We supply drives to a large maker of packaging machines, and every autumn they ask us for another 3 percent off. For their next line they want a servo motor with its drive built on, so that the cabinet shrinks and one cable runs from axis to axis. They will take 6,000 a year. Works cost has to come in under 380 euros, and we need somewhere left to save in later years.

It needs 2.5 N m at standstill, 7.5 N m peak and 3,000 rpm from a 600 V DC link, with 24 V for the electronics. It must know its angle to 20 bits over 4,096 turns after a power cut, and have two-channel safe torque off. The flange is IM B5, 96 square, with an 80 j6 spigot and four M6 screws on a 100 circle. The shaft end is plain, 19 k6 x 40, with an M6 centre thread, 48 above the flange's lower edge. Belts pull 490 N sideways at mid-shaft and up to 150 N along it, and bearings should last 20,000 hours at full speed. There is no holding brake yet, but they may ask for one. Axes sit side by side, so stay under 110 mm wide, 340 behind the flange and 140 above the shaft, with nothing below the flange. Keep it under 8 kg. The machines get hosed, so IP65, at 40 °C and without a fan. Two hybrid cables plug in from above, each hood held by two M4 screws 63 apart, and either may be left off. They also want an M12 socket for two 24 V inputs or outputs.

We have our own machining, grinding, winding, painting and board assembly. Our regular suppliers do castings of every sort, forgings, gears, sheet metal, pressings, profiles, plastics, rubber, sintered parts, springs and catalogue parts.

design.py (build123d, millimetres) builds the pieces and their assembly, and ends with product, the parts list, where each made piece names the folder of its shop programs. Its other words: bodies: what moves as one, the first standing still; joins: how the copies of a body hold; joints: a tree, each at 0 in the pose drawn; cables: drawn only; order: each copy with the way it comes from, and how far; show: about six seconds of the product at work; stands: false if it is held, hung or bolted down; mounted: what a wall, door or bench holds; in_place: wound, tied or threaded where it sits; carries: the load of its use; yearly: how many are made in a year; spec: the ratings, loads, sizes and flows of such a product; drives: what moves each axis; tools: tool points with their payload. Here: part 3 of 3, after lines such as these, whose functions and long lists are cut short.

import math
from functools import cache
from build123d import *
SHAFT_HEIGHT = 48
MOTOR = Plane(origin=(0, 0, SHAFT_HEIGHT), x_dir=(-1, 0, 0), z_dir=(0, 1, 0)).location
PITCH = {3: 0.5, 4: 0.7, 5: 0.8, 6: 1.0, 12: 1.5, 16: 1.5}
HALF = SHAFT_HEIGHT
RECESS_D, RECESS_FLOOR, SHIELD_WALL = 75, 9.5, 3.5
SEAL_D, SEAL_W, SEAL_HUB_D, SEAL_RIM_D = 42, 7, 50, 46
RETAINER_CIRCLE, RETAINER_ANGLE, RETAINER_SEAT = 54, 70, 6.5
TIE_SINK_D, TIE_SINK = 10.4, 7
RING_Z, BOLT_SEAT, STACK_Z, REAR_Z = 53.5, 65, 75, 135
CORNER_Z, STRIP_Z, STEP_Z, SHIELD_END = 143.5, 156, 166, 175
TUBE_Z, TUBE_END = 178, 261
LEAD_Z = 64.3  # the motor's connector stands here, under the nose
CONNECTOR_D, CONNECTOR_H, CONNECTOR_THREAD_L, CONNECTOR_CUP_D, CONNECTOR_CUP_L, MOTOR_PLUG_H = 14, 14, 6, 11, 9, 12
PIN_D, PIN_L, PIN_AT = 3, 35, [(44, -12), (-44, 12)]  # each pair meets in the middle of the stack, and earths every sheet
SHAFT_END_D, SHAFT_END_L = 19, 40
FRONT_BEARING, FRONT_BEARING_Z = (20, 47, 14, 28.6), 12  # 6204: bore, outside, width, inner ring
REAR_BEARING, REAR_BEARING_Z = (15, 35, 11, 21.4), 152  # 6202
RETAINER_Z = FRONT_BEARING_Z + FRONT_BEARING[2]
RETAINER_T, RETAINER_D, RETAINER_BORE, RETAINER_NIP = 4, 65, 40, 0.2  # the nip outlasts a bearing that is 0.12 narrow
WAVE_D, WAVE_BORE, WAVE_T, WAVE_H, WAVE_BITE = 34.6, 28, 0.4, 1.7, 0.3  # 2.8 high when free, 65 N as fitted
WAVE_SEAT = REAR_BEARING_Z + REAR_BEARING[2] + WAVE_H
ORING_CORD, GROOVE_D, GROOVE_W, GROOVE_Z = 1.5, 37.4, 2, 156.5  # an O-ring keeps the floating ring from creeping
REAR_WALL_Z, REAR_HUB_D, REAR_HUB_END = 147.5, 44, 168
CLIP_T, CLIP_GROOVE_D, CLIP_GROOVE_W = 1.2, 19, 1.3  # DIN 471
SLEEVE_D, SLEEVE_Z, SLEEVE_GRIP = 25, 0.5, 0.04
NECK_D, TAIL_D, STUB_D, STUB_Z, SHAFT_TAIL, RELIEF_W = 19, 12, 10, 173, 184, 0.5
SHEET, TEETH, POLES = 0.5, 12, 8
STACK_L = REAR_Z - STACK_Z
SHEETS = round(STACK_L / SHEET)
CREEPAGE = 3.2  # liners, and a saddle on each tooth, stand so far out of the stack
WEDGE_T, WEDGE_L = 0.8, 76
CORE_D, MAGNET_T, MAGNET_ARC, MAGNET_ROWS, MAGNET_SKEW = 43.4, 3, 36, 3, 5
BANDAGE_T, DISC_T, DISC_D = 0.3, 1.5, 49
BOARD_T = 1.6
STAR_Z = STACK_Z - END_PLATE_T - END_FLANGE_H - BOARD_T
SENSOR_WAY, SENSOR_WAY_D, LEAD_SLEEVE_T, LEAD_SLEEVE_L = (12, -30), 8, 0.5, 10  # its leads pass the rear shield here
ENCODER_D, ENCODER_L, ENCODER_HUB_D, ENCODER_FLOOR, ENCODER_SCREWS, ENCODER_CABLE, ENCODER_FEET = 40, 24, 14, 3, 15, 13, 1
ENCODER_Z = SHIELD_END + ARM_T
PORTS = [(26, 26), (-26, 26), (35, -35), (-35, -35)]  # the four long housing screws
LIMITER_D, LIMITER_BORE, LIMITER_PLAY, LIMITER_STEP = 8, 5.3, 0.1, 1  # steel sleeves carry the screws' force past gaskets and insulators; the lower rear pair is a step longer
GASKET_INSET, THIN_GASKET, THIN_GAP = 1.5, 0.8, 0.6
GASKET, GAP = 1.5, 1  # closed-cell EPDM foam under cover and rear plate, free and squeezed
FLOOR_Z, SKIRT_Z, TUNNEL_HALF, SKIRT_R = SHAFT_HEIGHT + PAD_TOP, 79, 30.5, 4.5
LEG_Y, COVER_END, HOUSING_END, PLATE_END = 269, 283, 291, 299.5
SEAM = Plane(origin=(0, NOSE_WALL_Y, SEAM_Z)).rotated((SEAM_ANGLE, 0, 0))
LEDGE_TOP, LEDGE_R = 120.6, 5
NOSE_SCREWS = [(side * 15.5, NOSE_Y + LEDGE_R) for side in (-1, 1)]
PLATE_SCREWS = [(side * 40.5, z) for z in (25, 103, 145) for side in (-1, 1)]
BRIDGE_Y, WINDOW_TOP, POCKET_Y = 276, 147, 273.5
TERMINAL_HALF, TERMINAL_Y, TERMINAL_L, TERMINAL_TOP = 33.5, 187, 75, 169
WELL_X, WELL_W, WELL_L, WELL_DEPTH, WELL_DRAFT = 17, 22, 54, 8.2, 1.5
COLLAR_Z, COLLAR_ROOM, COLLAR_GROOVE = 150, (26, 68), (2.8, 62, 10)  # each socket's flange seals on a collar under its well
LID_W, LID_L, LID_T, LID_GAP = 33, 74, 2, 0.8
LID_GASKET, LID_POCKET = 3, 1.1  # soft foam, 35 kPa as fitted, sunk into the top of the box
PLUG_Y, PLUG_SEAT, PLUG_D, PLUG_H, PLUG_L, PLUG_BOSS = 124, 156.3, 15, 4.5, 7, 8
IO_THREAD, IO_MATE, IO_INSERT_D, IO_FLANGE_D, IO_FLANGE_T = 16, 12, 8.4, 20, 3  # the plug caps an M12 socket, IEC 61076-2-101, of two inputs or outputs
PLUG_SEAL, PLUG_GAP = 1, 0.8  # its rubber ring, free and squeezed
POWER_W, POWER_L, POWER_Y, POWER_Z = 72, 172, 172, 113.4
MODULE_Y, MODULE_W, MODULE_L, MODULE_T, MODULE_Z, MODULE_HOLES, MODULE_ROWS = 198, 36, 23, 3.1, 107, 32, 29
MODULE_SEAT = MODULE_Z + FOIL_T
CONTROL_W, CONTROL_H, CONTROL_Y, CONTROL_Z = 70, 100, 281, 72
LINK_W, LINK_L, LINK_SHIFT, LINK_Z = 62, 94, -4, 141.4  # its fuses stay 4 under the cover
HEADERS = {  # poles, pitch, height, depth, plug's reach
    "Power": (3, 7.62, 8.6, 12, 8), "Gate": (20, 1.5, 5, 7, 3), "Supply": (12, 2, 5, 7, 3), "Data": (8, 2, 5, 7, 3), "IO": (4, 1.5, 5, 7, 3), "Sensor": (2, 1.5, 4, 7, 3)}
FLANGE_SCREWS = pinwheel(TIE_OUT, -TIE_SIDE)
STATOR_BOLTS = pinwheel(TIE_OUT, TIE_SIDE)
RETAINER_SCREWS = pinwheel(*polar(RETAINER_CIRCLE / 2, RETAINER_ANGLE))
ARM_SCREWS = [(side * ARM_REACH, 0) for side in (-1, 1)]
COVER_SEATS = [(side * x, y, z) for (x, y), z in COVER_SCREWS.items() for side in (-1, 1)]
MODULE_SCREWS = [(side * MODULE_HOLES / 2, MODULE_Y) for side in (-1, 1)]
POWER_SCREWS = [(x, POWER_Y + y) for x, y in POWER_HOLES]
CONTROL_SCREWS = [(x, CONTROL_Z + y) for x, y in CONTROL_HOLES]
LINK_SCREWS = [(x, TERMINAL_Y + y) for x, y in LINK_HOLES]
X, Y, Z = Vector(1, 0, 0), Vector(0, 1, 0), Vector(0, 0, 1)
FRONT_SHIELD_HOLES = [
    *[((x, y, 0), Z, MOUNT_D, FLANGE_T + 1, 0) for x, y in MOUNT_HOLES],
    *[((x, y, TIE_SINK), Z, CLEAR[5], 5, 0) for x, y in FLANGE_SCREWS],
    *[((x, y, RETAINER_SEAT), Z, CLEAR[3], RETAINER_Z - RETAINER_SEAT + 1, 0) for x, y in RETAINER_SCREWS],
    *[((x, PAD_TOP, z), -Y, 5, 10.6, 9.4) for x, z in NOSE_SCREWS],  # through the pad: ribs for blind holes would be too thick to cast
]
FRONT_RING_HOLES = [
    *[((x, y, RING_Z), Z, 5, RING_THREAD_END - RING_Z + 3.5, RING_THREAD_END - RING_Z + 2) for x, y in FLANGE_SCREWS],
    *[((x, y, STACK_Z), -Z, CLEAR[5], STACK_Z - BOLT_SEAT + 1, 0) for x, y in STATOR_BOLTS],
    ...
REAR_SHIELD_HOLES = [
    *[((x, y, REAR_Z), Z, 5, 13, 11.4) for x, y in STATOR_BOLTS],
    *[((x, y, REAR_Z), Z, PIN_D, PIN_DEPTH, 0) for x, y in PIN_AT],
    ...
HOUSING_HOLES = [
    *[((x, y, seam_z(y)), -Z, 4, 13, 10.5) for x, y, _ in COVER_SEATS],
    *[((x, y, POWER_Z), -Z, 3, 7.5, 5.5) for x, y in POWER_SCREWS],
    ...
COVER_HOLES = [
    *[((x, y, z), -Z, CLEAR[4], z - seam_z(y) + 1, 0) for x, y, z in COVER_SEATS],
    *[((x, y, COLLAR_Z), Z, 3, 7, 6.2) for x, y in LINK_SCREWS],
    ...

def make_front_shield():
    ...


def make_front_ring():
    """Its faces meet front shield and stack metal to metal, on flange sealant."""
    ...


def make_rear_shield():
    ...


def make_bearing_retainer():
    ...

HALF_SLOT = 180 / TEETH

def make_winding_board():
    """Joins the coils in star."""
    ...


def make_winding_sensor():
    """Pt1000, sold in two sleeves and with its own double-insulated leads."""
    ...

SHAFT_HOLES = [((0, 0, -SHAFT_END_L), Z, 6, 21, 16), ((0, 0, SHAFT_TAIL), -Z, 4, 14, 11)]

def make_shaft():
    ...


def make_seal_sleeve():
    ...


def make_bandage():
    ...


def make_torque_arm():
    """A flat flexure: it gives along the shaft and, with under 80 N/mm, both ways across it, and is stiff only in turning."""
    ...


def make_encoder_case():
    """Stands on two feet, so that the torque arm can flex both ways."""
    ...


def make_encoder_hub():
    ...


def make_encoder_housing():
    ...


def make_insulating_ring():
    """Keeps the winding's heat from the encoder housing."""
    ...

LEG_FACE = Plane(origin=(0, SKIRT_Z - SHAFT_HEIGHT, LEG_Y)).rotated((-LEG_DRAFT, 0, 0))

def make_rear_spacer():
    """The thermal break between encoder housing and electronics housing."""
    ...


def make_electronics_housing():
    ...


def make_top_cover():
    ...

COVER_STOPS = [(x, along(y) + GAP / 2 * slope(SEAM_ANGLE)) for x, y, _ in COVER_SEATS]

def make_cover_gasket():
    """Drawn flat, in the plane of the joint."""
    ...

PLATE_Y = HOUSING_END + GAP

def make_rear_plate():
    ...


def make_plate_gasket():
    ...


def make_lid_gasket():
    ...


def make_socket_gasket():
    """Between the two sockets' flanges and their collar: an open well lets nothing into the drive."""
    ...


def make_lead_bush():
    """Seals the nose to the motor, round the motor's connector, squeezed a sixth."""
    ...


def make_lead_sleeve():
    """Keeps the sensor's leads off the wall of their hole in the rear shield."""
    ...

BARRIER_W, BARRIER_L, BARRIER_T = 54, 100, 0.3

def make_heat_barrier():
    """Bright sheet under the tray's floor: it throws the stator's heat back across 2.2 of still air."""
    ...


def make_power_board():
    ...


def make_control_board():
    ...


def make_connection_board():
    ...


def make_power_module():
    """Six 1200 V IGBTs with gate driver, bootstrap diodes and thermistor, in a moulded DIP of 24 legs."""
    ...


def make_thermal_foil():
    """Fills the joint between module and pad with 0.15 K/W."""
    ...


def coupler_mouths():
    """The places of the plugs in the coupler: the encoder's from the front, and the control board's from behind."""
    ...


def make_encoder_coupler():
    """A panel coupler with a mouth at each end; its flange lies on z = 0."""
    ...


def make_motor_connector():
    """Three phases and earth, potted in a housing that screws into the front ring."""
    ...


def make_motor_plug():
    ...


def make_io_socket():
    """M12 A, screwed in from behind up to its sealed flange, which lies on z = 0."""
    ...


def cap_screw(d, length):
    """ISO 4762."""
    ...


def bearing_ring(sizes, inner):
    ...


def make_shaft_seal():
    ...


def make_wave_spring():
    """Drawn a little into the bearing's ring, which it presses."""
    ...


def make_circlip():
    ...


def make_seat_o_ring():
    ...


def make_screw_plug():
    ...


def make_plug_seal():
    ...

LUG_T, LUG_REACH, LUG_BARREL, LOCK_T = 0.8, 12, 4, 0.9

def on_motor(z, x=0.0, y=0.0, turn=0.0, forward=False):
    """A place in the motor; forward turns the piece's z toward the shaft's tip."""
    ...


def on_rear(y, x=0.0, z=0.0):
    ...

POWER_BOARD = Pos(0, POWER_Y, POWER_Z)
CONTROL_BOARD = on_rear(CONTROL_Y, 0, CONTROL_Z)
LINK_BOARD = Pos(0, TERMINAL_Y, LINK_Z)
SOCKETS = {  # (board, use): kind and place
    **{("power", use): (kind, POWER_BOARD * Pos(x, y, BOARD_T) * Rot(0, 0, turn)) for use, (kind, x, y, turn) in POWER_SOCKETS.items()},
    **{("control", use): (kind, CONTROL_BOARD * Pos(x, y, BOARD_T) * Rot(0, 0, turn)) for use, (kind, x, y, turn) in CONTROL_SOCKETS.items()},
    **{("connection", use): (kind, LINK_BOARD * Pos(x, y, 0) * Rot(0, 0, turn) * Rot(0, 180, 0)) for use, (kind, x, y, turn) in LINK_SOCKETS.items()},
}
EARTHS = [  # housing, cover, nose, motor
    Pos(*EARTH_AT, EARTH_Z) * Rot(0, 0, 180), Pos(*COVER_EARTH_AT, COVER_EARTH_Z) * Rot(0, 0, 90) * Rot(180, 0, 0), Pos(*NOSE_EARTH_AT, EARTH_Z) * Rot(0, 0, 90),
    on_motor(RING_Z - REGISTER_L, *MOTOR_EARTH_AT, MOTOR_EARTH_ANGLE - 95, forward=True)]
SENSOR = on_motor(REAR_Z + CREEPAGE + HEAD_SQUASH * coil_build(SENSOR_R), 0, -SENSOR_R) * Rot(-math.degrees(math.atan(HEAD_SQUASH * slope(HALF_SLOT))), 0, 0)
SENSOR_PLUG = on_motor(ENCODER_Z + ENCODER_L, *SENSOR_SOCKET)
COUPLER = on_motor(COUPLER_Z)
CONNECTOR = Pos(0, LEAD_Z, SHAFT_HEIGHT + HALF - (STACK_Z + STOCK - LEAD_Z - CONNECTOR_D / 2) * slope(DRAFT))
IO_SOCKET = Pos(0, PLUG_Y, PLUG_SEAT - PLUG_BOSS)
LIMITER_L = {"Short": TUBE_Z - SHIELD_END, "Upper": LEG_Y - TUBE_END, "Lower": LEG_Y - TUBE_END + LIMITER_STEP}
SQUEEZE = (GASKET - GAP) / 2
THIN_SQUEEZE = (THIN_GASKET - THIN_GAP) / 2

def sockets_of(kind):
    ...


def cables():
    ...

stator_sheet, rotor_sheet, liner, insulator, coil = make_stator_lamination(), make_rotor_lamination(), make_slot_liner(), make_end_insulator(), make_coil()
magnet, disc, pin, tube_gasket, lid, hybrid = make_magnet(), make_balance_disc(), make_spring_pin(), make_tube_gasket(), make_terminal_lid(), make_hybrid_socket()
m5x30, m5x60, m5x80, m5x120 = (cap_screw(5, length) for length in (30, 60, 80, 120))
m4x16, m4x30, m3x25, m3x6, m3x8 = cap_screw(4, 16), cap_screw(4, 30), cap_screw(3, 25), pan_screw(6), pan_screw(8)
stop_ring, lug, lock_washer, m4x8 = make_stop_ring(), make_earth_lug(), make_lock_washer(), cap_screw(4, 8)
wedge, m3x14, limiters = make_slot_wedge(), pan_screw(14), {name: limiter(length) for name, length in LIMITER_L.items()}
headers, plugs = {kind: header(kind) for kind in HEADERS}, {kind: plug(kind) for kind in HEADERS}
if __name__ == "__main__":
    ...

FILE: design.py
    assembly = Compound(children=[
        MOTOR * make_front_shield(),  # Front shield-1
        MOTOR * make_front_ring(),  # Front ring-1
        MOTOR * make_rear_shield(),  # Rear shield-1
        *[on_motor(STACK_Z + k * SHEET) * stator_sheet for k in range(SHEETS)],  # Stator lamination
        *[on_motor(STACK_Z - CREEPAGE, turn=2 * HALF_SLOT * k) * liner for k in range(TEETH)],  # Slot liner
        *[on_motor(STACK_Z + (STACK_L - WEDGE_L) / 2, turn=2 * HALF_SLOT * k) * wedge for k in range(TEETH)],  # Slot wedge
        on_motor(STACK_Z, forward=True) * insulator,  # End insulator-1
        on_motor(REAR_Z) * insulator,  # End insulator-2
        *[on_motor(STACK_Z + STACK_L / 2, turn=2 * HALF_SLOT * k) * coil for k in range(TEETH)],  # Coil
        on_motor(STAR_Z) * make_winding_board(),  # Winding board-1
        SENSOR * make_winding_sensor(),  # Winding sensor-1
        *[on_motor(STACK_Z + (STACK_L + end * PIN_L) / 2, x, y) * pin for end in (-1, 1) for x, y in PIN_AT],  # Spring pin
        CONNECTOR * make_motor_connector(),  # Motor connector-1
        CONNECTOR * Pos(0, 0, CONNECTOR_H) * make_motor_plug(),  # Motor plug-1
        on_motor(GROOVE_Z + GROOVE_W / 2) * make_seat_o_ring(),  # Seat O-ring-1
        *[on_motor(BOLT_SEAT, x, y, forward=True) * m5x80 for x, y in STATOR_BOLTS],  # Stator bolt
        *[on_motor(TIE_SINK, x, y, forward=True) * m5x60 for x, y in FLANGE_SCREWS],  # Flange screw
        MOTOR * make_shaft(),  # Shaft-1
        *[on_motor(STACK_Z + k * SHEET) * rotor_sheet for k in range(SHEETS)],  # Rotor lamination
        *[on_motor(z) * disc for z in (STACK_Z - DISC_T, REAR_Z)],  # Balance disc
        *[on_motor(STACK_Z + row * STACK_L / MAGNET_ROWS, turn=360 / POLES * k + MAGNET_SKEW * row) * magnet for row in range(MAGNET_ROWS) for k in range(POLES)],  # Magnet
        on_motor(STACK_Z) * make_bandage(),  # Bandage-1
        on_motor(FRONT_BEARING_Z) * bearing_ring(FRONT_BEARING, False),  # Front bearing outer ring-1
        on_motor(FRONT_BEARING_Z) * bearing_ring(FRONT_BEARING, True),  # Front bearing inner ring-1
        on_motor(REAR_BEARING_Z) * bearing_ring(REAR_BEARING, False),  # Rear bearing outer ring-1
        on_motor(REAR_BEARING_Z) * bearing_ring(REAR_BEARING, True),  # Rear bearing inner ring-1
        on_motor(WAVE_SEAT - WAVE_H - WAVE_BITE) * make_wave_spring(),  # Wave spring-1
        on_motor(RETAINER_Z) * make_bearing_retainer(),  # Bearing retainer-1

        *[on_motor(RETAINER_SEAT, x, y, forward=True) * m3x25 for x, y in RETAINER_SCREWS],  # Retainer screw
        on_motor(FRONT_BEARING_Z - CLIP_T) * make_circlip(),  # Circlip-1
        on_motor(SLEEVE_Z) * make_seal_sleeve(),  # Seal sleeve-1
        on_motor(RECESS_FLOOR - SEAL_W) * make_shaft_seal(),  # Shaft seal-1
        on_motor(ENCODER_Z) * make_encoder_case(),  # Encoder case-1
        on_motor(ENCODER_Z) * make_encoder_hub(),  # Encoder hub-1
        on_motor(SHAFT_TAIL + ENCODER_FLOOR) * cap_screw(4, 12),  # Encoder screw-1
        on_motor(SHIELD_END) * make_torque_arm(),  # Torque arm-1
        *[on_motor(SHIELD_END, 0, side * ENCODER_SCREWS, forward=True) * m3x6 for side in (-1, 1)],  # Arm screw
        *[on_motor(ENCODER_Z, x, y) * m3x6 for x, y in ARM_SCREWS],  # Arm screw
        *[on_motor(z - THIN_SQUEEZE) * tube_gasket for z in (SHIELD_END, TUBE_Z - THIN_GAP, TUBE_END)],  # Tube gasket
        MOTOR * LEG_FACE.location * Pos(0, SHAFT_HEIGHT - SKIRT_Z, -THIN_GAP - THIN_SQUEEZE) * tube_gasket,  # Tube gasket-4
        on_motor(SHIELD_END + THIN_GAP) * make_insulating_ring(),  # Insulating ring-1
        on_motor(TUBE_Z) * make_encoder_housing(),  # Encoder housing-1
        MOTOR * make_rear_spacer(),  # Rear spacer-1
        *[on_motor(SHIELD_END, x, y) * limiters["Short"] for x, y in PORTS],  # Short sleeve
        *[on_motor(TUBE_END, x, y) * limiters["Upper"] for x, y in PORTS[:2]],  # Upper sleeve
        *[on_motor(TUBE_END, x, y) * limiters["Lower"] for x, y in PORTS[2:]],  # Lower sleeve
        COUPLER * make_encoder_coupler(),  # Encoder coupler-1
        Pos(0, STACK_Z + BARRIER_L / 2, FLOOR_Z - BARRIER_T) * make_heat_barrier(),  # Heat barrier-1
        on_motor(REAR_WALL_Z - 0.5, *SENSOR_WAY) * make_lead_sleeve(),  # Lead sleeve-1
        Pos(0, LEAD_Z, FLOOR_Z) * make_lead_bush(),  # Lead bush-1
        Location() * make_electronics_housing(),  # Electronics housing-1
        *[on_motor(POCKET_Y, x, y) * m5x120 for x, y in PORTS],  # Housing screw
        *[Pos(x, y, LEDGE_TOP) * m5x30 for x, y in NOSE_SCREWS],  # Nose screw
        POWER_BOARD * make_power_board(),  # Power board-1
        Pos(0, MODULE_Y, MODULE_Z) * make_thermal_foil(),  # Thermal foil-1
        Pos(0, MODULE_Y, MODULE_SEAT) * make_power_module(),  # Power module-1
        *[Pos(x, y, MODULE_SEAT + MODULE_T) * m3x8 for x, y in MODULE_SCREWS],  # Module screw
        CONTROL_BOARD * make_control_board(),  # Control board-1
        LINK_BOARD * make_connection_board(),  # Connection board-1
        *[Pos(x, y, POWER_Z + BOARD_T) * m3x6 for x, y in POWER_SCREWS],  # Board screw
        *[on_rear(CONTROL_Y + BOARD_T, x, z) * m3x6 for x, z in CONTROL_SCREWS],  # Board screw
        *[Pos(x, y, LINK_Z) * Rot(180, 0, 0) * m3x14 for x, y in LINK_SCREWS],  # Socket screw
        Pos(0, TERMINAL_Y, COLLAR_Z - GAP - SQUEEZE) * make_socket_gasket(),  # Socket gasket-1
        *[LINK_BOARD * Pos(side * WELL_X, 0, BOARD_T) * hybrid for side in (-1, 1)],  # Hybrid socket
        *[place * headers["Power"] for place in sockets_of("Power")],  # Power socket
        *[place * plugs["Power"] for place in sockets_of("Power")],  # Power plug
        *[place * headers["Gate"] for place in sockets_of("Gate")],  # Gate socket
        *[place * plugs["Gate"] for place in sockets_of("Gate")],  # Gate plug
        *[place * headers["Supply"] for place in sockets_of("Supply")],  # Supply socket
        *[place * plugs["Supply"] for place in sockets_of("Supply")],  # Supply plug
        *[place * headers["Data"] for place in sockets_of("Data")],  # Data socket
        *[place * plugs["Data"] for place in (*sockets_of("Data"), *[COUPLER * mouth for mouth in coupler_mouths()])],  # Data plug
        *[place * headers["IO"] for place in sockets_of("IO")],  # IO socket
        *[place * plugs["IO"] for place in sockets_of("IO")],  # IO plug
        SENSOR_PLUG * plugs["Sensor"],  # Sensor plug-1
        *[place * lug for place in EARTHS],  # Earth lug
        *[place * Pos(0, 0, LUG_T) * lock_washer for place in EARTHS],  # Lock washer
        *[place * Pos(0, 0, LUG_T + LOCK_T) * m4x8 for place in EARTHS],  # Earth screw
        SEAM.location * Pos(0, 0, -SQUEEZE) * make_cover_gasket(),  # Cover gasket-1
        *[SEAM.location * Pos(x, y, 0) * stop_ring for x, y in COVER_STOPS],  # Stop ring
        Location() * make_top_cover(),  # Top cover-1
        *[Pos(seat) * m4x30 for seat in COVER_SEATS[:2]],  # Long cover screw
        *[Pos(seat) * m4x16 for seat in COVER_SEATS[2:]],  # Cover screw
        on_rear(HOUSING_END - SQUEEZE) * make_plate_gasket(),  # Plate gasket-1
        *[on_rear(HOUSING_END, x, z) * stop_ring for x, z in PLATE_SCREWS],  # Stop ring
        on_rear(PLATE_Y) * make_rear_plate(),  # Rear plate-1
        *[on_rear(PLATE_END, x, z) * m4x16 for x, z in PLATE_SCREWS],  # Cover screw
        Pos(0, TERMINAL_Y, TERMINAL_TOP + (LID_GAP - LID_POCKET - LID_GASKET) / 2) * make_lid_gasket(),  # Lid gasket-1
        *[Pos(side * WELL_X, TERMINAL_Y, TERMINAL_TOP + LID_GAP) * lid for side in (-1, 1)],  # Terminal lid
        IO_SOCKET * make_io_socket(),  # M12 socket-1
        Pos(0, PLUG_Y, PLUG_SEAT - (PLUG_SEAL - PLUG_GAP) / 2) * make_plug_seal(),  # Plug seal-1
        Pos(0, PLUG_Y, PLUG_SEAT + PLUG_GAP) * Rot(0, 0, -20) * make_screw_plug(),  # Screw plug-1
    ])


def copies(name, count, first=1):
    return [f"{name}-{k}" for k in range(first, first + count)]


def made(folder, material, finish, **more):
    return {"folder": folder, "material": material, "finish": finish, **more}


def bought(name, material, finish, grams, **more):
    return {"bought": name, "material": material, "finish": finish, "grams": grams, **more}


def threads(holes):
    return [{"male": False, "d": d, "pitch": PITCH[d], "from": list(Vector(mouth)), "to": list(Vector(mouth) + way * tapped)} for mouth, way, d, _, tapped in holes if tapped]


def step(names, way, travel):
    return {"put": [names] if isinstance(names, str) else names, "from": list(way), "travel": travel}


def one_by_one(names, way, travel):
    return [step(name, way, travel) for name in names]


def socket_copies(board, part="socket"):
    """The copies of that board's sockets or plugs."""
    keys = list(SOCKETS)
    return [f"{kind} {part}-{sum(SOCKETS[k][0] == kind for k in keys[:i + 1])}" for i, (key, (kind, _)) in enumerate(SOCKETS.items()) if key[0] == board]


def plug_in(board, *uses):
    ways = {use: (place * Pos(0, -1, 0)).position - place.position for (name, use), (_, place) in SOCKETS.items() if name == board}
    return [step(name, way, 12) for name, (use, way) in zip(socket_copies(board, "plug"), ways.items()) if use in uses]


def earth(k, way, travel):
    return one_by_one([f"Earth lug-{k}", f"Lock washer-{k}", f"Earth screw-{k}"], way, travel)


PAINT = "#2b2b2d paint"
CASTING, SHEET_STEEL = "aluminium A380", "electrical steel M400-50A"
ENCODER = "absolute encoder 40 x 24, 20 bit + 12 bit multiturn, 5 V, blind hollow shaft 10, with a Pt1000 input"
STATOR_SHEETS, ROTOR_SHEETS, MAGNETS = copies("Stator lamination", SHEETS), copies("Rotor lamination", SHEETS), copies("Magnet", POLES * MAGNET_ROWS)
LINERS, WEDGES, COILS, BOARD_SCREWS = copies("Slot liner", TEETH), copies("Slot wedge", TEETH), copies("Coil", TEETH), copies("Board screw", 10)
SHORT_SLEEVES, LONG_SLEEVES = copies("Short sleeve", 4), [*copies("Upper sleeve", 2), *copies("Lower sleeve", 2)]
COVER_RINGS, PLATE_RINGS = copies("Stop ring", 4), copies("Stop ring", 6, 5)
BOARDS = {"power": "Power board-1", "control": "Control board-1", "connection": "Connection board-1"}
RATINGS = {kind: "1000 V 12 A" if kind == "Power" else "100 V 2 A" for kind in HEADERS}

product = {
    "name": "Servo motor with integrated drive, shaft height 48",
    "yearly": 6000,
    "pieces": {
        "Front shield": made("front_shield", CASTING, PAINT, threads=threads(FRONT_SHIELD_HOLES)),
        "Front ring": made("front_ring", CASTING, PAINT, threads=threads(FRONT_RING_HOLES)),
        "Rear shield": made("rear_shield", CASTING, PAINT, threads=threads(REAR_SHIELD_HOLES)),
        "Stator lamination": made("stator_lamination", SHEET_STEEL, PAINT),  # the bonded stack is painted as one, on its outside
        "Slot liner": made("slot_liner", "PPSU", "#e8dfc4 plastic"),
        "Slot wedge": made("slot_wedge", "PPSU", "#e8dfc4 plastic"),
        "End insulator": made("end_insulator", "PBT-GF30 V0", "black plastic"),
        "Coil": bought("enamelled copper winding wire 0.56, class F, 80 turns, 0.95 ohm", "copper", "copper", 29),
        "Winding board": made("winding_board", "FR4", "green"),
        "Winding sensor": bought("winding temperature sensor Pt1000, reinforced insulation to IEC 61800-5-1 over bead and leads, tested at 4 kV", "ceramic", "white plastic", 0.8),
        "Motor connector": bought("sealed panel connector, 3 poles and earth, 800 V 12 A, thread M12 x 1.5, with leads, keyed", "polyamide and brass", "black plastic", 6,
                                  threads=[{"male": True, "d": 12, "pitch": PITCH[12], "from": [0, 0, 0], "to": [0, 0, -CONNECTOR_THREAD_L]}]),
        "Motor plug": bought("round crimp plug, 3 poles and earth, 800 V 12 A, keyed and latching", "polyamide and brass", "black plastic", 4),
        "Spring pin": bought("slotted spring pin ISO 8752 3 x 35, heavy duty, 6.32 kN", "spring steel", "oiled spring steel", 1.15, flexible=True),
        "Seat O-ring": {"bought": "ORING 35x1.5"},
        "Stator bolt": {"bought": "ISO4762 M5x80", "finish": "blackened steel"},
        "Flange screw": {"bought": "ISO4762 M5x60", "finish": "zinc steel"},
        "Shaft": made("shaft", "steel C45", "bright steel", threads=threads(SHAFT_HOLES)),
        "Rotor lamination": made("rotor_lamination", SHEET_STEEL, "steel"),
        "Balance disc": made("balance_disc", "stainless steel 304", "stainless steel"),
        "Magnet": bought("NdFeB arc magnet N38UH, 43.4 x 49.4 x 20, 36 degrees", "neodymium", "nickel", 6.5),
        "Bandage": bought("glass-fibre banding tape 0.3, epoxy impregnated", "glass fibre", "#c9b878 plastic", 5),
        "Front bearing outer ring": {"bought": "BEARING 6204"},  # both bearings are sealed, greased for life, and of clearance C3 for their m5 seats
        "Front bearing inner ring": {"bought": "BEARING 6204"},
        "Rear bearing outer ring": {"bought": "BEARING 6202"},
        "Rear bearing inner ring": {"bought": "BEARING 6202"},
        "Wave spring": bought("wave spring washer for bearing 6202, 34.6 x 28 x 0.4, free height 2.8, 65 N at 1.7", "spring steel", "bright steel", 1, flexible=True),
        "Bearing retainer": made("bearing_retainer", "structural steel S355", "zinc steel", threads=threads([((x, y, 0), Z, 3, RETAINER_T, RETAINER_T) for x, y in RETAINER_SCREWS])),
        "Retainer screw": {"bought": "ISO4762 M3x25", "finish": "zinc steel"},
        "Circlip": bought("shaft circlip DIN 471 20 x 1.2, groove 19 x 1.3", "spring steel", "blackened spring steel", 1.3),
        "Seal sleeve": made("seal_sleeve", "bearing steel 100Cr6", "bright steel"),
        "Shaft seal": bought("rotary shaft seal 25 x 42 x 7, type AS, FKM", "rubber", "#0f3c48 rubber", 13),
        "Encoder case": bought(ENCODER, "aluminium", "aluminium", 75, threads=threads([((0, side * ENCODER_SCREWS, 0), Z, 3, 7, 7) for side in (-1, 1)])),
        "Encoder hub": bought(ENCODER, "stainless steel", "stainless steel", 18),
        "Encoder screw": {"bought": "ISO4762 M4x12"},
        "Torque arm": made("torque_arm", "stainless spring steel 301", "stainless steel"),
        "Arm screw": {"bought": "ISO7045 M3x6"},
        "Tube gasket": made("tube_gasket", "rubber FKM", "black rubber"),
        "Insulating ring": made("insulating_ring", "PPS-GF40", "black plastic"),
        "Encoder housing": made("encoder_housing", "aluminium 6063-T6", PAINT),
        "Rear spacer": made("rear_spacer", "PA6-GF30", "black plastic"),
        **{f"{name} sleeve": bought(f"spacer sleeve {LIMITER_D} x {LIMITER_BORE} x {length}, stainless steel A2", "stainless steel", "stainless steel", round(0.223 * length, 2)) for name, length in LIMITER_L.items()},
        "Encoder coupler": bought(f"panel coupler, 8 poles at 2, {RATINGS['Data']}, keyed", "polyamide and brass", "#e6e0cc plastic", 1.6),
        "Heat barrier": made("heat_barrier", "aluminium 1050-H14", "aluminium"),
        "Lead bush": made("lead_bush", "silicone", "black rubber"),
        "Lead sleeve": bought("silicone insulating sleeving 7 x 0.5, 10 long", "silicone", "white rubber", 0.15),
        "Electronics housing": made("electronics_housing", CASTING, PAINT, threads=threads(HOUSING_HOLES)),
        "Housing screw": {"bought": "ISO4762 M5x120"},
        "Nose screw": {"bought": "ISO4762 M5x30", "finish": "bright steel"},
        "Power board": made("power_board", "FR4", "green"),
        "Power module": bought("intelligent power module, six IGBTs with gate driver, bootstrap diodes, open emitters and thermistor, 1200 V 10 A, trip at 0.5 V, DIP 24 legs", "epoxy and copper", "black plastic", 7),
        "Thermal foil": bought("thermal pad, graphite foil 0.2, 5 W/mK, die-cut 38 x 17", "graphite", "dark grey plastic", 0.15),
        "Module screw": {"bought": "ISO7045 M3x8"},
        "Control board": made("control_board", "FR4", "green"),
        "Connection board": made("connection_board", "FR4", "green"),
        "Board screw": {"bought": "ISO7045 M3x6"},
        "Hybrid socket": bought("hybrid flange socket, 3 poles 1000 V 25 A and 8 signal poles, keyed, touch-proof, potted, for a hood with two M4 screws", "polyamide and copper", "grey plastic", 29),
        "Socket screw": {"bought": "ISO7045 M3x14"},
        "Socket gasket": made("socket_gasket", "foam", "black rubber"),
        **{f"{kind} socket": bought(f"right-angle board socket, {poles} poles at {pitch}, {RATINGS[kind]}, keyed", "polyamide and brass", "#e6e0cc plastic", round(poles * pitch * height / 60, 1))
           for kind, (poles, pitch, height, *_) in HEADERS.items() if sockets_of(kind)},
        **{f"{kind} plug": bought(f"crimp plug, {poles} poles at {pitch}, {RATINGS[kind]}, keyed and latching", "polyamide and brass", "white plastic", round(poles * pitch * height / 60, 1))
           for kind, (poles, pitch, height, *_) in HEADERS.items()},
        "Earth lug": bought("crimp ring terminal M4, bare, 1.5-2.5 mm2", "copper, tinned", "tin", 0.74),
        "Lock washer": bought("spring lock washer M4, DIN 127 B, 4.1 x 7.6 x 0.9", "spring steel", "zinc steel", 0.19),
        "Earth screw": {"bought": "ISO4762 M4x8"},
        "Cover gasket": made("cover_gasket", "foam", "black rubber"),
        "Stop ring": bought("flat sealing ring DIN 7603 A 4 x 8 x 1, aluminium, for M4", "aluminium", "aluminium", 0.09),
        "Top cover": made("top_cover", CASTING, PAINT, threads=threads(COVER_HOLES)),
        "Long cover screw": {"bought": "ISO4762 M4x30", "finish": "bright steel"},
        "Cover screw": {"bought": "ISO4762 M4x16", "finish": "bright steel"},
        "Plate gasket": made("plate_gasket", "foam", "black rubber"),
        "Rear plate": made("rear_plate", CASTING, PAINT),
        "Lid gasket": made("lid_gasket", "foam", "black rubber"),
        "Terminal lid": made("terminal_lid", "PC-ABS V0", "#2b2b2d plastic"),
        "Plug seal": bought("sealing ring 12 x 15 x 1, NBR", "rubber", "black rubber", 0.1),
        "M12 socket": bought("circular connector M12 A, 4 poles, panel socket with leads, rear mount M16 x 1.5 with sealing ring, 250 V 4 A", "brass, nickel plated", "nickel", 12,
                             threads=[{"male": True, "d": IO_THREAD, "pitch": PITCH[IO_THREAD], "from": [0, 0, 0], "to": [0, 0, PLUG_BOSS]},
                                      {"male": False, "d": IO_MATE, "pitch": 1, "from": [0, 0, PLUG_BOSS], "to": [0, 0, PLUG_BOSS - PLUG_L - 0.5]}]),
        "Screw plug": bought("slotted sealing cap for M12 sockets, M12 x 1, polyamide", "PA6", "black plastic", 1.2, threads=[{"male": True, "d": IO_MATE, "pitch": 1, "from": [0, 0, 0], "to": [0, 0, -PLUG_L]}]),
    },
    "bodies": {
        "frame": ["Front shield-1"],
        "rotor": ["Shaft-1", *ROTOR_SHEETS, *MAGNETS, *copies("Balance disc", 2), "Bandage-1", "Front bearing inner ring-1", "Rear bearing inner ring-1",
                  "Circlip-1", "Seal sleeve-1", "Encoder hub-1", "Encoder screw-1"],
    },
    "joins": [
        *[[a, b, "glue"] for sheets in (STATOR_SHEETS, ROTOR_SHEETS) for a, b in zip(sheets, sheets[1:])],  # bonding varnish
        ["End insulator-1", STATOR_SHEETS[0], "glue"], ["End insulator-2", STATOR_SHEETS[-1], "glue"],
        *[[name, liner, "glue"] for names in (COILS, WEDGES) for name, liner in zip(names, LINERS)],  # impregnating varnish
        *[[coil, "End insulator-2", "glue"] for coil in COILS],
        *[[coil, "Winding board-1", "solder"] for coil in COILS],
        ["Winding board-1", "End insulator-1", "glue"], ["Winding sensor-1", COILS[3 * TEETH // 4], "glue"],  # the board lies on the twelve guards, and is varnished with the winding
        ["Motor connector-1", "Front ring-1", "glue"], ["M12 socket-1", "Top cover-1", "glue"],  # thread sealant
        *[[name, "Insulating ring-1", "glue"] for name in SHORT_SLEEVES], *[[name, "Rear spacer-1", "glue"] for name in (*LONG_SLEEVES, "Encoder coupler-1")],  # epoxy
        *[[name, gasket, "press"] for k, names in ((1, SHORT_SLEEVES), (3, LONG_SLEEVES)) for gasket in copies("Tube gasket", 2, k) for name in names],
        *[[pin, "Front ring-1", "press"] for pin in copies("Spring pin", 2)], *[[pin, "Rear shield-1", "press"] for pin in copies("Spring pin", 2, 3)],
        *[[name, "Shaft-1", "press"] for name in (*ROTOR_SHEETS, *copies("Balance disc", 2), "Front bearing inner ring-1", "Rear bearing inner ring-1", "Seal sleeve-1")],  # the punched core with retaining compound
        *[[name, ROTOR_SHEETS[(2 * (k // POLES) + 1) * SHEETS // (2 * MAGNET_ROWS)], "glue"] for k, name in enumerate(MAGNETS)],
        ["Bandage-1", MAGNETS[POLES], "glue"], ["Balance disc-1", ROTOR_SHEETS[0], "glue"], ["Balance disc-2", ROTOR_SHEETS[-1], "glue"],  # the discs are bonded with the magnets
        ["Circlip-1", "Shaft-1", "snap"], ["Lead bush-1", "Electronics housing-1", "press"],
        ["Shaft seal-1", "Front shield-1", "press"],  # its rubber case, like the spring pins, is sold oversize and drawn as fitted
        ["Rear bearing outer ring-1", "Seat O-ring-1", "press"],  # the ring slides in its bore: the O-ring only keeps it from turning
        ["Heat barrier-1", "Electronics housing-1", "glue"], ["Lead sleeve-1", "Rear shield-1", "glue"],  # silicone adhesive
        *[[ring, "Cover gasket-1", "press"] for ring in COVER_RINGS], *[[ring, "Plate gasket-1", "press"] for ring in PLATE_RINGS],
        *[[screw, "Front shield-1", "glue"] for screw in (*copies("Retainer screw", 4), *copies("Nose screw", 2))],  # their holes lead into the motor: sealant closes and locks them
        ["Encoder screw-1", "Shaft-1", "glue"],  # thread locker; all other screws but the earth screws have it too, as a dry patch
        ["Front shield-1", "Front ring-1", "glue"], ["Front ring-1", STATOR_SHEETS[0], "glue"], ["Rear shield-1", STATOR_SHEETS[-1], "glue"],  # flange sealant
        ["Power module-1", "Power board-1", "solder"], *[[name, "Connection board-1", "solder"] for name in copies("Hybrid socket", 2)],
        *[[name, copy, "solder"] for board, copy in BOARDS.items() for name in socket_copies(board)],
        *[[a, b, "press"] for board in BOARDS for a, b in zip(socket_copies(board, "plug"), socket_copies(board))],  # each plug latches
        *[[name, "Encoder coupler-1", "press"] for name in copies("Data plug", 2, 2)], ["Sensor plug-1", "Encoder case-1", "press"], ["Motor plug-1", "Motor connector-1", "press"],
        *[[name, "Top cover-1", "snap"] for name in copies("Terminal lid", 2)],
    ],
    "joints": [{"name": "shaft", "type": "hinge", "on": "frame", "moves": "rotor", "at": [0, FRONT_BEARING_Z + FRONT_BEARING[2] / 2, SHAFT_HEIGHT], "axis": [0, 1, 0]}],
    # 320 turns a phase, 0.85 T in the gap and a winding factor of 0.866 give 1.5 N m an ampere: 2.5 N m at 1.7 A, 7.5 N m at 5.3 A, and 275 V between phases at 3000 rpm.
    "drives": [{"joint": "shaft", "by": ["Coil-1", "Magnet-1"], "rated": 2.5, "peak": 7.5, "speed": 18000, "brake": False}],
    "tools": [{"on": "Shaft-1", "at": [0, -SHAFT_END_L / 2, SHAFT_HEIGHT], "payload_kg": 50}],  # it carries no payload: this is the shaft's radial load of 490 N
    # Rails. DC link: 600 V, 1.3 A (5 A peak) from the cabinet's adapter module: hybrid socket, a fuse in each pole on the connection board, red and blue leads, power board, power module.
    #   24 V, 0.6 A from the same socket: orange leads to the control board, whose three step-down converters make 15 V 0.1 A (gate driver), 5 V 0.3 A (encoder) and 3.3 V 0.4 A (logic, data ports).
    #   Link, earth, 24 V and safe torque off pass on to the second socket for the next axis; the hybrid cables, whose hoods screw onto the terminal box, are not part of the unit.
    # Motor: power module, 10 A, by the brown, black and grey leads of 0.75 mm2 to the motor's connector, and by its own of 0.5 mm2 to the winding board. There is no brake and no fan.
    # Encoder: green cable through the coupler to the control board's serial port. Winding sensor: white pair, with reinforced insulation, to the encoder.
    # Gate signals, 15 V, fault, three phase currents, link voltage and the module's temperature: grey ribbon between control and power board. A fourth 30 milliohm shunt trips the module at 17 A.
    # Two 24 V inputs or outputs: violet leads from the M12 socket to the control board.
    # Earth: a green lead each from the sockets to a screw of its own in housing and cover, and one from the nose through the motor's connector to a screw in the front ring.
    #   Spring pins carry it on through the stack to the rear shield, sleeves to the encoder housing, and stop rings between milled, bare faces to the rear plate.
    # Stop: the cabinet's stop button opens two safe-torque-off lines in the orange bundle; one blocks the gate signals, the other cuts the gate driver's 15 V.
    # The leads start at the connection board, whose copper joins them to the hybrid sockets. Ribbon and bundle are drawn core by core, the encoder's eight cores as one
    "cables": cables(),
    "order": [
        {"group": "stator", "steps": [
            {"put": STATOR_SHEETS[:1]}, *one_by_one(STATOR_SHEETS[1:], Y, 2),
            step("End insulator-1", -Y, 10), step("End insulator-2", Y, 10), step(LINERS, Y, 75),
            {"put": COILS, "in_place": "wound"}, step(WEDGES, Y, 85), step("Winding board-1", -Y, 10), step("Winding sensor-1", Y, 10),
            step(copies("Spring pin", 2), -Y, 40), step(copies("Spring pin", 2, 3), Y, 40)]},
        {"group": "front bearing", "steps": [
            {"put": ["Front shield-1"]}, step(["Front bearing outer ring-1", "Front bearing inner ring-1"], Y, 45), step("Bearing retainer-1", Y, 30),
            step(copies("Retainer screw", 4), -Y, 40)]},
        {"group": "drive end", "steps": [
            {"put": ["Shaft-1"]}, step("Balance disc-2", -Y, 180), *one_by_one(ROTOR_SHEETS[::-1], -Y, 180),  # they are bonded first, and pressed on as one stack
            *[step(MAGNETS[row * POLES:(row + 1) * POLES], -Y, 65) for row in range(MAGNET_ROWS)][::-1],
            step("Balance disc-1", -Y, 120), {"put": ["Bandage-1"], "in_place": "wound"},
            step("@front bearing", -Y, 100),  # pressed by its inner ring; the shaft's collar stands on a tube over the bare tail
            step("Circlip-1", -Y, 55), step("Seal sleeve-1", -Y, 55),  # on the same tube
            step(["Rear bearing outer ring-1", "Rear bearing inner ring-1"], Y, 35),  # pressed by its inner ring, with the shaft's tip on the anvil
            step("Shaft seal-1", -Y, 55)]},  # a tube round the rotor backs the shield
        {"put": ["Rear shield-1"]}, step("Wave spring-1", -Y, 35), step("Seat O-ring-1", -Y, 30), step("Lead sleeve-1", Y, 35), step("@stator", -Y, 15), step("Front ring-1", -Y, 15),
        step(copies("Stator bolt", 4), -Y, 100), step("Motor connector-1", Z, 15), *earth(4, -Y, 15), step("@drive end", -Y, 140), step(copies("Flange screw", 4), -Y, 75),
        {"group": "encoder", "steps": [{"put": ["Encoder case-1", "Encoder hub-1"]}, step("Torque arm-1", -Y, 5), step(copies("Arm screw", 2), -Y, 10)]},
        step("@encoder", Y, 15), step("Encoder screw-1", Y, 30), step(copies("Arm screw", 2, 3), Y, 35), step("Sensor plug-1", -Z, 12),
        {"group": "insulator", "steps": [{"put": ["Insulating ring-1"]}, step(SHORT_SLEEVES, Y, 10), step("Tube gasket-1", -Y, 10), step("Tube gasket-2", Y, 10)]},
        {"group": "spacer", "steps": [{"put": ["Rear spacer-1"]}, step(LONG_SLEEVES, -Y, 15), step("Encoder coupler-1", Y, 20), step("Tube gasket-3", -Y, 15), step("Tube gasket-4", Y, 10),
                                      step("Data plug-2", -Y, 12)]},
        *one_by_one(["@insulator", "Encoder housing-1", "@spacer"], Y, 35),
        {"group": "housing", "steps": [{"put": ["Electronics housing-1"]}, step("Lead bush-1", -Z, 25), step("Heat barrier-1", -Z, 25)]},
        {"put": ["@housing"], "path": [[0, 0.8, 0], [0, 0, 110]]},  # no lead crosses this joint yet: motor and encoder are plugged in afterwards
        step(copies("Housing screw", 4), Y, 145), step(copies("Nose screw", 2), Z, 40), step("Data plug-3", Y, 25),
        step("Thermal foil-1", Z, 55), step("Power module-1", Z, 55), step(copies("Module screw", 2), Z, 55),
        {"group": "inverter", "steps": [{"put": ["Power board-1"]}, step(socket_copies("power"), Z, 5)]},
        step("@inverter", Z, 55), step(BOARD_SCREWS[:6], Z, 50),  # the module's legs are soldered only now, with both screwed down
        *earth(3, Z, 55), *plug_in("power", "motor", "gate"), step("Motor plug-1", Z, 30),
        {"group": "controller", "steps": [{"put": ["Control board-1"]}, step(socket_copies("control"), Y, 5)]},
        step("@controller", Y, 20), step(BOARD_SCREWS[6:], Y, 20), *plug_in("control", "gate", "encoder"),
        {"group": "terminals", "steps": [{"put": ["Connection board-1"]}, step(copies("Hybrid socket", 2), Z, 5), step(socket_copies("connection"), -Z, 5), step("Socket gasket-1", Z, 25)]},
        {"group": "cover", "steps": [{"put": ["Top cover-1"]}, step("M12 socket-1", -Z, 35), step("@terminals", -Z, 45), step(copies("Socket screw", 4), -Z, 35), *earth(2, -Z, 35),
                                     *plug_in("connection", "link", "supply")]},
        {"group": "cover seal", "steps": [{"put": ["Cover gasket-1"]}, step(COVER_RINGS, SEAM.z_dir, 5)]}, step("@cover seal", Z, 45),
        *earth(1, Z, 55), *plug_in("power", "link"),  # the cover stands on its side by the tray: the loops of these leads reach that far
        step("@cover", Z, 50), step([*copies("Long cover screw", 2), *copies("Cover screw", 2)], Z, 50), *plug_in("control", "supply", "io"),
        {"group": "plate seal", "steps": [{"put": ["Plate gasket-1"]}, step(PLATE_RINGS, Y, 5)]}, step("@plate seal", Y, 5), step("Rear plate-1", Y, 10), step(copies("Cover screw", 6, 3), Y, 20),
        step("Lid gasket-1", Z, 5), step(copies("Terminal lid", 2), Z, 15), step("Plug seal-1", Z, 15), step("Screw plug-1", Z, 25),
    ],
    "show": [{"move": {"shaft": 720}, "seconds": 2}, {"move": {"shaft": 630}, "seconds": 0.7}, {"move": {"shaft": 810}, "seconds": 0.8}, {"move": {"shaft": 0}, "seconds": 2.5}],
    "stands": False,
    "mounted": ["Front shield-1"],
    "carries": [{"on": ["Shaft-1"], "newtons": 490}],
    "spec": {
        "grams": 7000,
        "size": [2 * HALF, None, None],
        "volts": 600, "watts": 600, "ip": 65,
        "mates": [["Front shield-1", "PCD 100"], ["Shaft-1", "M6"]],
        "loads": [{"on": "Shaft-1", "newtons": 490, "way": [0, 0, -1], "at": [0, -SHAFT_END_L / 2, SHAFT_HEIGHT]}, {"joint": "shaft", "newton_metres": 7.5}],
    },
}
